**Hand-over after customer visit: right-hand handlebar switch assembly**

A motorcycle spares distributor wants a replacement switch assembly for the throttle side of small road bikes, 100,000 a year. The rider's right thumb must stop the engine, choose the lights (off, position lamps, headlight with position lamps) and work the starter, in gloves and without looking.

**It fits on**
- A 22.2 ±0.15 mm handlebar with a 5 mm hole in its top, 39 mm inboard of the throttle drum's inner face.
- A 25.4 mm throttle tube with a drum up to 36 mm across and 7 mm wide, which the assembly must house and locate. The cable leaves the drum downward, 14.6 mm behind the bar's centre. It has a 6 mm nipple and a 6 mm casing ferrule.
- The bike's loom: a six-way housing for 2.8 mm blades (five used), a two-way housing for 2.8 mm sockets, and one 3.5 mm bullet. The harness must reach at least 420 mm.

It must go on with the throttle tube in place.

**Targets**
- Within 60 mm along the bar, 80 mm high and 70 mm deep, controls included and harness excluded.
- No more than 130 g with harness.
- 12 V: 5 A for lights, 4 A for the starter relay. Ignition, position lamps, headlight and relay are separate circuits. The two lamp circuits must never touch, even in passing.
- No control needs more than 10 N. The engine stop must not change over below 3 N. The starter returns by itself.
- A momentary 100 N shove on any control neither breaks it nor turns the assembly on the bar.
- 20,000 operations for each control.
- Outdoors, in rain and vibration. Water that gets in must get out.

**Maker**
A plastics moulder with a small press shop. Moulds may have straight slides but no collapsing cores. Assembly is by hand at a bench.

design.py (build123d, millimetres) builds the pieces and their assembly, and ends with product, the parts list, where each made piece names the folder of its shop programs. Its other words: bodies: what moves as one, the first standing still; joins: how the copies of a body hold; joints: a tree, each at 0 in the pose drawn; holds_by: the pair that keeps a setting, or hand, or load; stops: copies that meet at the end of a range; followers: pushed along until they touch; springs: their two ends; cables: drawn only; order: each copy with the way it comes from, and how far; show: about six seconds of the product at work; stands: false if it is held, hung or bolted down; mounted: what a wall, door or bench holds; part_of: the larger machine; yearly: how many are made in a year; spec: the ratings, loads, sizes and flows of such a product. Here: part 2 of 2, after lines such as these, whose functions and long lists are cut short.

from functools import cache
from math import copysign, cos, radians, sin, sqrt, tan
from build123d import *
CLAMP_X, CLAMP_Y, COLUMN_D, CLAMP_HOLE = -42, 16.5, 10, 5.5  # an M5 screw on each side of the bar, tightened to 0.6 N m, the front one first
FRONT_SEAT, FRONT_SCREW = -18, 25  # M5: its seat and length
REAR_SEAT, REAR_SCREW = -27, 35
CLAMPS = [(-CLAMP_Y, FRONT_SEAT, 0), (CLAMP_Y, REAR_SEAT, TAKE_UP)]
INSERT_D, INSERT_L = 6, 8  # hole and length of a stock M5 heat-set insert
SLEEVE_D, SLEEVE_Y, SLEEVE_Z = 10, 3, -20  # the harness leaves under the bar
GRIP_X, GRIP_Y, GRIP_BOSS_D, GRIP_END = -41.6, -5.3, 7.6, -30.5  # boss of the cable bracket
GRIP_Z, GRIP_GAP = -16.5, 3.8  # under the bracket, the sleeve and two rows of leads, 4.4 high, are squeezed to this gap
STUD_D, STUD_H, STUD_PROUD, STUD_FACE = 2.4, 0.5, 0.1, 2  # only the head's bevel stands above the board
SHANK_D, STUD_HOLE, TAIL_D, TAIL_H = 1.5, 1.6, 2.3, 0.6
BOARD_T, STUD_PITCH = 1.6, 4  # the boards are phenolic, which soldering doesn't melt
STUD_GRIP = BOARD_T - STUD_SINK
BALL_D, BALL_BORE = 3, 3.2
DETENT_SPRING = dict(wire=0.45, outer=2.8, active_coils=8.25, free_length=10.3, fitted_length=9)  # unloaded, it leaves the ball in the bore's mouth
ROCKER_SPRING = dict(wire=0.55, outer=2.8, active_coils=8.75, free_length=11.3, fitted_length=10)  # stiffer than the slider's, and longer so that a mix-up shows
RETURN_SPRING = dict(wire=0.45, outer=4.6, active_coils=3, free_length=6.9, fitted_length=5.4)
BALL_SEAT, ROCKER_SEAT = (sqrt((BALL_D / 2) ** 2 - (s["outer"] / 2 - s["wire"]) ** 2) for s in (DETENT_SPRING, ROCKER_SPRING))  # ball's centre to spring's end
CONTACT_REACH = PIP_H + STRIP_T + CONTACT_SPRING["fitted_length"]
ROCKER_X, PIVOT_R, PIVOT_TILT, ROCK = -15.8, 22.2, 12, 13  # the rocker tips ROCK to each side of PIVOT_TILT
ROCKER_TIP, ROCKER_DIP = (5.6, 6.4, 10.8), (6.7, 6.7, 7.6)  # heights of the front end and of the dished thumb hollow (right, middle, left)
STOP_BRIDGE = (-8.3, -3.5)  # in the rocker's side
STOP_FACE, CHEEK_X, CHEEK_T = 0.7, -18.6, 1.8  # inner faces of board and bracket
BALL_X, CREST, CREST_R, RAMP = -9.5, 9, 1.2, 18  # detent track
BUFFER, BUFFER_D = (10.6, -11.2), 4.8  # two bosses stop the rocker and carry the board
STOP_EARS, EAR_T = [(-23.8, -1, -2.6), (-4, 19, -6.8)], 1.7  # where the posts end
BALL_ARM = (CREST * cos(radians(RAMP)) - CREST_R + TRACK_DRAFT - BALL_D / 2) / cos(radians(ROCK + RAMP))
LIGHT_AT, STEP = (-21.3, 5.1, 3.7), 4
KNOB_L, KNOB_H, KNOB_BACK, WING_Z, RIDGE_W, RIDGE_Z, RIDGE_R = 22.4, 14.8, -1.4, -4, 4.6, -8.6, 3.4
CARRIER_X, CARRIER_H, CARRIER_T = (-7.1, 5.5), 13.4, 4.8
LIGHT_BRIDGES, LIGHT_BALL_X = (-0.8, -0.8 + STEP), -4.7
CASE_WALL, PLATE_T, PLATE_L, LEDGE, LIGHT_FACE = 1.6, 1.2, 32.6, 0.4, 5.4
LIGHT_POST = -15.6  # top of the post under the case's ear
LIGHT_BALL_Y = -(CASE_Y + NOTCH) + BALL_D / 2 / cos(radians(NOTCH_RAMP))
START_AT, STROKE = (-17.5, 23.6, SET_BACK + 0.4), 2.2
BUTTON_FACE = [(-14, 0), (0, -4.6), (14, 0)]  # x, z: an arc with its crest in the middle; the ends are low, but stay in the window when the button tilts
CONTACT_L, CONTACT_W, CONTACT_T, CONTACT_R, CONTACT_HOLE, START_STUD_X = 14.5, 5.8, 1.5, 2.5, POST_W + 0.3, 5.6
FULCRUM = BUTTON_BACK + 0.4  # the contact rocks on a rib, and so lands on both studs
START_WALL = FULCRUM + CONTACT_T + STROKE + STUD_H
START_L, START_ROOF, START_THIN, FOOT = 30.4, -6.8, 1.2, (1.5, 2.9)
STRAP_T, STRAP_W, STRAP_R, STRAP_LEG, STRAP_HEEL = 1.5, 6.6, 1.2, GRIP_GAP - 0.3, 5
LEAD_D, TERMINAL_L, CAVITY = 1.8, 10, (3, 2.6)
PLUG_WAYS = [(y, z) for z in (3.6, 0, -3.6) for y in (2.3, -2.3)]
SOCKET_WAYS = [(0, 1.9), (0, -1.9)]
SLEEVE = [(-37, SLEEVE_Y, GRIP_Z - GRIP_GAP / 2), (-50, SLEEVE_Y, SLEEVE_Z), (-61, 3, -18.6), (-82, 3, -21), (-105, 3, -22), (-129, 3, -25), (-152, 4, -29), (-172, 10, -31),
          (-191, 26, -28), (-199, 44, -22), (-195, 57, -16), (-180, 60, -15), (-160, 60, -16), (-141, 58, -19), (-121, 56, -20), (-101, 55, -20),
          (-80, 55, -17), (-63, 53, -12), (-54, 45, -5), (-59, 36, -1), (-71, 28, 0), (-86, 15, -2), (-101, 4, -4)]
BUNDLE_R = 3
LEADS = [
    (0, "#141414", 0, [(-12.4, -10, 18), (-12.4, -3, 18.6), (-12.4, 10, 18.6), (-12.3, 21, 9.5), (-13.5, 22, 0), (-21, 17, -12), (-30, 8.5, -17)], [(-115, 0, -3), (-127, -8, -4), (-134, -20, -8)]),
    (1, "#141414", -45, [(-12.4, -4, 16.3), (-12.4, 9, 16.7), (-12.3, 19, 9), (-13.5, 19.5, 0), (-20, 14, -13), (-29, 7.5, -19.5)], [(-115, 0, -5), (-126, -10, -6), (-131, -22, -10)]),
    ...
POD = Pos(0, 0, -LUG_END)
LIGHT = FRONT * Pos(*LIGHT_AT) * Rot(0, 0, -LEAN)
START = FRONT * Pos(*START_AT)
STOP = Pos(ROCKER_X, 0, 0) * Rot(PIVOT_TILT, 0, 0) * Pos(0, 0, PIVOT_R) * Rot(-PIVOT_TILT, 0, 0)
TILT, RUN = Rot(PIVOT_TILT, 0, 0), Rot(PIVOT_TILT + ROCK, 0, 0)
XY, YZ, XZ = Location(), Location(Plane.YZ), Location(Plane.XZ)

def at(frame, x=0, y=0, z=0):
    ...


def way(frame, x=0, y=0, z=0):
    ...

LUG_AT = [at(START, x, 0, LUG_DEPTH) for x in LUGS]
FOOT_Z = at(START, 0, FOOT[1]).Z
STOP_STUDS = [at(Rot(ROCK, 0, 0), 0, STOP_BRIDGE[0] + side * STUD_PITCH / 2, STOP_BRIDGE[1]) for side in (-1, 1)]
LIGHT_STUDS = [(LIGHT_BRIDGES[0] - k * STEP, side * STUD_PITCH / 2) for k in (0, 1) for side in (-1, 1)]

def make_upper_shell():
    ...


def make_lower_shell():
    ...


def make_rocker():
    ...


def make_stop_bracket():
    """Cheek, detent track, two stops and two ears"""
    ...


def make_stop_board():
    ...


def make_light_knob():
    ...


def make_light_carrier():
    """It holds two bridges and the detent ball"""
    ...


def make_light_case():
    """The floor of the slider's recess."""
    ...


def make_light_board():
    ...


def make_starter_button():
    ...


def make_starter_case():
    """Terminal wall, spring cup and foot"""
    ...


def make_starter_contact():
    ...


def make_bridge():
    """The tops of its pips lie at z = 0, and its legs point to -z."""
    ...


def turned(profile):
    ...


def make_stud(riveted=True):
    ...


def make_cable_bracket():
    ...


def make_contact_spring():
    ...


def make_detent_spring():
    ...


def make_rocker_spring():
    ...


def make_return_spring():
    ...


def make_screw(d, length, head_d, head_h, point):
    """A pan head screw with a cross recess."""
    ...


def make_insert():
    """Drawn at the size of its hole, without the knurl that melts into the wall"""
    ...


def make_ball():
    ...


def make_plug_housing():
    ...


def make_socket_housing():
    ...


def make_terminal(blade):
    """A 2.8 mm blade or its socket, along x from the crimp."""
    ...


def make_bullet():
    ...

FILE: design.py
def make_bullet_sleeve():
    return turned([(1.1, 0), (1.4, 0), (1.5, 3.4), (1.9, 3.6), (1.9, 5), (1.6, 5.2), (1.5, 9), (1.1, 9)])


# Where the small pieces sit
ROCKER = POD * STOP * RUN
STOP_BOARD = POD * STOP * TILT * YZ * Pos(0, 0, STOP_FACE)

STOP_CONTACT = ROCKER * YZ * Pos(*STOP_BRIDGE, STOP_FACE - STUD_PROUD) * Rot(0, 0, 90)
STOP_BALL = ROCKER * Pos(BALL_X, 0, -BALL_ARM)
CASE, PUSH = POD * LIGHT, POD * START
SLIDER = CASE * Pos(STEP, 0, 0)
LIGHT_BALL = SLIDER * Pos(LIGHT_BALL_X, LIGHT_BALL_Y, CARRIER_T / 2) * Rot(-90, 0, 0)
BRIDGES = [STOP_CONTACT, *(SLIDER * Pos(x, 0, LIGHT_FACE - STUD_PROUD) for x in LIGHT_BRIDGES)]
STUDS = [*(STOP_BOARD * Pos(s.Y, s.Z, -STUD_PROUD) for s in STOP_STUDS), *(CASE * Pos(x, y, LIGHT_FACE - STUD_PROUD) for x, y in LIGHT_STUDS),
         *(PUSH * Pos(x, 0, START_WALL - STUD_H) for x in (-START_STUD_X, START_STUD_X))]
UP = Rot(180, 0, 0)
SCREWS = [*(POD * STOP * Pos(x, y, z - EAR_T) * UP for x, y, z in STOP_EARS), POD * Pos(LUG_AT[0].X, LUG_AT[0].Y, LIGHT_POST + EAR_T),
          POD * Pos(LUG_AT[1].X, LUG_AT[1].Y, FOOT_Z + FOOT[1] - FOOT[0]), POD * Pos(GRIP_X, GRIP_Y, GRIP_Z + STRAP_T)]
PLUG = POD * Pos(-137.5, -31, -17.5) * Rot(0, 0, 192) * Rot(0, 23, 0) * Rot(20, 0, 0)
SOCKET = POD * Pos(-143, -16, -6) * Rot(0, 0, 195) * Rot(0, 9, 0)
BULLET = POD * Pos(-141, 24, 5) * Rot(0, 0, 165) * Rot(0, 50, 0)
BLADES = [PLUG * Pos(0, *PLUG_WAYS[k]) for k in (0, 1, 3, 4, 5)]
SOCKETS = [SOCKET * Pos(0, *place) for place in SOCKET_WAYS]
TERMINALS = [BLADES[1], BLADES[2], SOCKETS[0], SOCKETS[1], BULLET * Rot(0, -90, 0), BLADES[0], BLADES[3], BLADES[4]]


def cable(d, finish, points, start, end):
    """A smooth run through the points, leaving along start and arriving along end."""
    ways = [start, *((b - a).normalized() for a, b in zip(points, points[2:])), end]
    return {"d": d, "finish": finish, "through": [["frame", p, w] for p, w in zip(points, ways)]}


def harness():
    sleeve = cable(SLEEVE_D, "black plastic", [at(POD, *p) for p in SLEEVE], Vector(-1, 0, 0), Vector(-0.85, -0.5, -0.1).normalized())
    leads = []
    for (stud, colour, angle, inside, outside), terminal in zip(LEADS, TERMINALS):
        bundle = [p + w.cross(Vector(0, 0, 1)).normalized().rotate(Axis((0, 0, 0), w), -angle) * BUNDLE_R for _, p, w in sleeve["through"]]
        row = Vector(0, cos(radians(angle + 22.5)) * BUNDLE_R, copysign(LEAD_D / 2, sin(radians(angle + 22.5))))
        bundle[:2] = [at(POD, *p) + row for p in SLEEVE[:2]]  # two rows under the bracket
        points = [at(STUDS[stud], z=STUD_H + STUD_GRIP + TAIL_H), *(at(POD, *p) for p in inside), *bundle, *(at(POD, *p) for p in outside), at(terminal, 0.5)]
        leads.append(cable(LEAD_D, colour + " plastic", points, (points[1] - points[0]).normalized(), way(terminal, 1)))
    return [sleeve, *leads]

if __name__ == "__main__":
    stud, bridge, ball, insert = make_stud(), make_bridge(), make_ball(), make_insert()
    contact_spring = make_contact_spring()
    screw, board_screw = make_screw(2.6, 8, 4.9, 2.16, True), make_screw(2.2, 8, 4.2, 1.83, True)
    blade, socket = make_terminal(True), make_terminal(False)
    assembly = Compound(children=[
        POD * make_lower_shell(),  # Lower shell-1
        POD * make_upper_shell(),  # Upper shell-1
        *[POD * Pos(CLAMP_X, y, gap) * UP * insert for y, _, gap in CLAMPS],  # Insert
        POD * Pos(CLAMP_X, -CLAMP_Y, FRONT_SEAT) * UP * make_screw(5, FRONT_SCREW, 9.5, 3.7, False),  # Front screw-1
        POD * Pos(CLAMP_X, CLAMP_Y, REAR_SEAT) * UP * make_screw(5, REAR_SCREW, 9.5, 3.7, False),  # Rear screw-1
        ROCKER * make_rocker(),  # Rocker-1
        POD * STOP * make_stop_bracket(),  # Stop bracket-1
        STOP_BOARD * make_stop_board(),  # Stop board-1
        SLIDER * make_light_knob(),  # Light knob-1
        SLIDER * make_light_carrier(),  # Light carrier-1
        CASE * make_light_case(),  # Light case-1
        CASE * Pos(0, 0, LIGHT_FACE) * make_light_board(),  # Light board-1
        PUSH * make_starter_button(),  # Starter button-1
        PUSH * make_starter_case(),  # Starter case-1
        PUSH * Pos(0, 0, FULCRUM) * make_starter_contact(),  # Starter contact-1
        PUSH * Pos(0, 0, FULCRUM + CONTACT_T) * make_return_spring(),  # Return spring-1
        *[place * bridge for place in BRIDGES],  # Bridge
        *[place * Pos(0, 0, -CONTACT_REACH) * contact_spring for place in BRIDGES],  # Contact spring
        *[place * ball for place in (STOP_BALL, LIGHT_BALL)],  # Ball
        STOP_BALL * Pos(0, 0, ROCKER_SEAT) * make_rocker_spring(),  # Rocker spring-1
        LIGHT_BALL * Pos(0, 0, BALL_SEAT) * make_detent_spring(),  # Detent spring-1
        *[place * stud for place in STUDS],  # Stud
        POD * Pos(GRIP_X, SLEEVE_Y, GRIP_Z) * make_cable_bracket(),  # Cable bracket-1
        *[place * screw for place in SCREWS],  # Screw
        *[STOP_BOARD * Pos(side * BUFFER[0], BUFFER[1], BOARD_T) * board_screw for side in (-1, 1)],  # Board screw
        PLUG * make_plug_housing(),  # Plug housing-1
        SOCKET * make_socket_housing(),  # Socket housing-1
        *[place * blade for place in BLADES],  # Blade terminal
        *[place * socket for place in SOCKETS],  # Socket terminal
        BULLET * make_bullet(),  # Bullet terminal-1
        BULLET * make_bullet_sleeve(),  # Bullet sleeve-1
    ])


def made(name, material, finish, **more):
    return {name: {"folder": name.lower().replace(" ", "_"), "material": material, "finish": finish, **more}}


def copies(name, *numbers):
    return [f"{name}-{n}" for n in numbers]


def put(names, frame, direction, travel):
    return {"put": names, "from": way(frame, *direction), "travel": travel}


def spring(copy, first, second, place, start, length):
    return {"copy": copy, "from": [first, at(place, z=start)], "to": [second, at(place, z=start + length)]}


PLUS_X, MINUS_X, PLUS_Z, MINUS_Z = (1, 0, 0), (-1, 0, 0), (0, 0, 1), (0, 0, -1)
product = {
    "name": "Right-hand handlebar switch",
    "yearly": 100000,
    "pieces": {
        **made("Lower shell", "ABS", "#1c1c1e plastic"),
        **made("Upper shell", "ABS", "#1c1c1e plastic"),
        **made("Rocker", "ABS", "#ee2a14 plastic"),
        **made("Stop bracket", "PA6-GF30", "black plastic"),
        **made("Stop board", "bakelite", "black plastic"),
        **made("Light knob", "ABS", "#28282a plastic"),
        **made("Light carrier", "acetal (POM)", "white plastic"),
        **made("Light case", "PA6", "black plastic"),
        **made("Light board", "bakelite", "black plastic"),
        **made("Starter button", "ABS", "#28282a plastic"),
        **made("Starter case", "bakelite", "black plastic"),
        **made("Starter contact", "brass C260", "silver"),
        **made("Bridge", "brass C260", "silver"),
        **made("Stud", "brass C260", "silver", set=True),
        **made("Cable bracket", "steel DC01", "zinc steel"),
        **made("Contact spring", "stainless steel 304", "stainless steel"),
        **made("Detent spring", "stainless steel 304", "stainless steel"),
        **made("Rocker spring", "stainless steel 304", "stainless steel"),
        **made("Return spring", "stainless steel 304", "stainless steel"),
        "Insert": {"bought": f"INSERT M5x{INSERT_L}"},
        "Front screw": {"bought": f"ISO7045 M5x{FRONT_SCREW}", "finish": "zinc steel"},
        "Rear screw": {"bought": f"ISO7045 M5x{REAR_SCREW}", "finish": "zinc steel"},
        "Screw": {"bought": "TAPPING 2.6x8", "finish": "zinc steel"},
        "Board screw": {"bought": "TAPPING 2.2x8", "finish": "zinc steel"},
        "Ball": {"bought": f"BALL {BALL_D}", "finish": "stainless steel"},
        "Plug housing": {"bought": "connector housing, 2.8 mm blades, 6 ways", "material": "PA6", "finish": "#ecebe4 plastic", "grams": 2.4},
        "Socket housing": {"bought": "connector housing, 2.8 mm sockets, 2 ways", "material": "PA6", "finish": "#ecebe4 plastic", "grams": 1},
        "Blade terminal": {"bought": "crimp blade terminal 2.8 x 0.5, 10 A", "material": "brass C260", "finish": "tin", "grams": 0.3},
        "Socket terminal": {"bought": "crimp socket terminal 2.8 x 0.5, 10 A", "material": "brass C260", "finish": "tin", "grams": 0.3},
        "Bullet terminal": {"bought": "insulated bullet terminal 3.5 mm, 10 A", "material": "brass C260", "finish": "tin", "grams": 0.5},
        "Bullet sleeve": {"bought": "insulated bullet terminal 3.5 mm, 10 A", "material": "PVC", "finish": "#1e8fe0 plastic", "grams": 0.1},
    },
    "bodies": {  # the bridges float in their pockets and the starter contact rocks; each is listed with what carries it
        "frame": ["Lower shell-1", "Upper shell-1"],
        "rocker": ["Rocker-1", "Bridge-1", "Contact spring-1"],
        "stop ball": ["Ball-1"],
        "slider": ["Light carrier-1", "Light knob-1", *copies("Bridge", 2, 3), *copies("Contact spring", 2, 3)],
        "light ball": ["Ball-2"],
        "button": ["Starter button-1", "Starter contact-1"],
    },
    "joins": [
        *([insert, "Upper shell-1", "press"] for insert in copies("Insert", 1, 2)),  # pressed in hot
        *([stud, "Stop board-1", "stake"] for stud in copies("Stud", 1, 2)),
        *([stud, "Light board-1", "stake"] for stud in copies("Stud", 3, 4, 5, 6)),
        *([stud, "Starter case-1", "stake"] for stud in copies("Stud", 7, 8)),
        ["Light board-1", "Light case-1", "snap"],
        ["Light knob-1", "Light carrier-1", "snap"],
        ["Starter button-1", "Starter case-1", "snap"],
        *([blade, "Plug housing-1", "snap"] for blade in copies("Blade terminal", 1, 2, 3, 4, 5)),
        *([socket, "Socket housing-1", "snap"] for socket in copies("Socket terminal", 1, 2)),
    ],
    "joints": [  # the balls rise 0.6 and 0.8 on the crests and have no stop of their own
        {"name": "stop", "type": "hinge", "on": "frame", "moves": "rocker", "at": at(ROCKER), "axis": MINUS_X, "range": [0, 2 * ROCK], "holds_by": ["Ball-1", "Stop bracket-1"]},
        {"name": "stop detent", "type": "slide", "on": "rocker", "moves": "stop ball", "at": at(STOP_BALL), "axis": way(STOP_BALL, z=1), "range": [0, 1]},
        {"name": "lights", "type": "slide", "on": "frame", "moves": "slider", "at": at(SLIDER), "axis": way(CASE, -1), "range": [0, 2 * STEP], "holds_by": ["Ball-2", "Light case-1"]},
        {"name": "light detent", "type": "slide", "on": "slider", "moves": "light ball", "at": at(LIGHT_BALL), "axis": way(LIGHT_BALL, z=1), "range": [0, 1]},
        {"name": "start", "type": "slide", "on": "frame", "moves": "button", "at": at(PUSH), "axis": way(PUSH, z=1), "range": [0, STROKE]},
    ],
    "stops": [
        *({"joint": "stop", "at": end, "between": ["Rocker-1", "Stop bracket-1"]} for end in (0, 2 * ROCK)),
        *({"joint": "lights", "at": end, "between": ["Light knob-1", "Lower shell-1"]} for end in (0, 2 * STEP)),
        {"joint": "start", "at": 0, "between": ["Starter button-1", "Starter case-1"]},
        *({"joint": "start", "at": STROKE, "between": ["Starter contact-1", stud]} for stud in copies("Stud", 7, 8)),
    ],
    "followers": [
        {"joint": "stop detent", "between": ["Ball-1", "Stop bracket-1"], "toward": -1},
        {"joint": "light detent", "between": ["Ball-2", "Light case-1"], "toward": -1},
    ],
    "springs": [
        spring("Rocker spring-1", "stop ball", "rocker", STOP_BALL, ROCKER_SEAT, ROCKER_SPRING["fitted_length"]),
        spring("Detent spring-1", "light ball", "slider", LIGHT_BALL, BALL_SEAT, DETENT_SPRING["fitted_length"]),
        spring("Return spring-1", "button", "frame", PUSH, FULCRUM + CONTACT_T, RETURN_SPRING["fitted_length"]),
    ],
    "cables": harness(),  # each lead is soldered to its stud and crimped in its terminal; these joins aren't listed
    "order": [  # each unit has its leads on; all eight pass through the spout and get their sleeve before the bracket goes on
        {"put": ["Lower shell-1"]},
        {"group": "starter terminals", "steps": [{"put": ["Starter case-1"]}, put(copies("Stud", 7, 8), PUSH, MINUS_Z, 15)]},
        put(["@starter terminals"], POD, PLUS_Z, 45),
        put(["Screw-4"], POD, PLUS_Z, 45),
        {"group": "loaded button", "steps": [{"put": ["Starter button-1"]}, put(["Starter contact-1"], PUSH, PLUS_Z, 12), put(["Return spring-1"], PUSH, PLUS_Z, 12)]},
        put(["@loaded button"], PUSH, MINUS_Z, 22),
        {"group": "loaded carrier", "steps": [
            {"put": ["Light carrier-1"]}, put(copies("Contact spring", 2, 3), CASE, PLUS_Z, 10), put(copies("Bridge", 2, 3), CASE, PLUS_Z, 10),
            put(["Detent spring-1"], LIGHT_BALL, MINUS_Z, 15), put(["Ball-2"], LIGHT_BALL, MINUS_Z, 10)]},
        {"group": "light terminals", "steps": [{"put": ["Light board-1"]}, put(copies("Stud", 3, 4, 5, 6), CASE, MINUS_Z, 10)]},
        {"group": "light switch", "steps": [{"put": ["Light case-1"]}, put(["@loaded carrier"], CASE, PLUS_Z, 25), put(["@light terminals"], CASE, PLUS_Z, 20)]},
        put(["@light switch"], POD, PLUS_Z, 35),
        put(["Screw-3"], POD, PLUS_Z, 35),
        put(["Light knob-1"], CASE, MINUS_Z, 15),
        {"group": "loaded rocker", "steps": [
            {"put": ["Rocker-1"]}, put(["Rocker spring-1"], ROCKER, MINUS_Z, 15), put(["Ball-1"], ROCKER, MINUS_Z, 10),
            put(["Contact spring-1"], POD, PLUS_X, 10), put(["Bridge-1"], POD, PLUS_X, 10)]},
        {"group": "stop terminals", "steps": [{"put": ["Stop board-1"]}, put(copies("Stud", 1, 2), POD, MINUS_X, 10)]},
        {"group": "stop switch", "steps": [
            {"put": ["Stop bracket-1"]}, put(["@loaded rocker"], POD, PLUS_X, 25), put(["@stop terminals"], POD, PLUS_X, 10), put(copies("Board screw", 1, 2), POD, PLUS_X, 12)]},
        {"group": "top", "steps": [
            {"put": ["Upper shell-1"]}, put(copies("Insert", 1, 2), POD, MINUS_Z, 12), put(["@stop switch"], POD, MINUS_Z, 40), put(copies("Screw", 1, 2), POD, MINUS_Z, 30)]},
        put(["Cable bracket-1"], POD, PLUS_Z, 30),
        put(["Screw-5"], POD, PLUS_Z, 40),
        put(["Plug housing-1"], PLUG, PLUS_X, 20),
        put(copies("Blade terminal", 1, 2, 3, 4, 5), PLUG, MINUS_X, 22),
        put(["Socket housing-1"], SOCKET, PLUS_X, 20),
        put(copies("Socket terminal", 1, 2), SOCKET, MINUS_X, 12),
        put(["Bullet terminal-1", "Bullet sleeve-1"], BULLET, PLUS_Z, 20),
        put(["@top"], POD, PLUS_Z, 20),
        put(["Front screw-1"], POD, MINUS_Z, 40),
        put(["Rear screw-1"], POD, MINUS_Z, 40),
    ],
    "show": [
        {"move": {"stop": 2 * ROCK}, "seconds": 0.8}, {"move": {"stop": 0}, "seconds": 0.8},
        {"move": {"lights": STEP}, "seconds": 0.8}, {"move": {"lights": 2 * STEP}, "seconds": 0.8},
        {"move": {"start": STROKE}, "seconds": 0.8}, {"move": {"start": 0}, "seconds": 0.8}, {"move": {"lights": 0}, "seconds": 1.2},
    ],
    "stands": False,
    "mounted": ["Lower shell-1", "Upper shell-1"],  # clamped round the bar, which also backs the stop switch under a hard push
    "part_of": "motorcycle",
    "spec": {
        "volts": 12, "watts": 60,
        "loads": [  # a thumb's full force on each control
            {"on": "Rocker-1", "newtons": 100, "way": way(ROCKER, z=-1), "at": at(ROCKER, BALL_X, -BUFFER[0], ROCKER_DIP[1])},
            {"on": "Light knob-1", "newtons": 100, "way": way(CASE, 1), "at": at(SLIDER, -RIDGE_W / 2, 0, RIDGE_Z + 1.5)},
            {"on": "Light knob-1", "newtons": 100, "way": way(CASE, y=-1), "at": at(SLIDER, 0, KNOB_H / 2, WING_Z)},
            {"on": "Light knob-1", "newtons": 100, "way": way(CASE, z=1), "at": at(SLIDER, z=RIDGE_Z)},
            {"on": "Starter button-1", "newtons": 100, "way": way(PUSH, z=1), "at": at(PUSH, z=BUTTON_FACE[1][1])},
        ],
    },
}
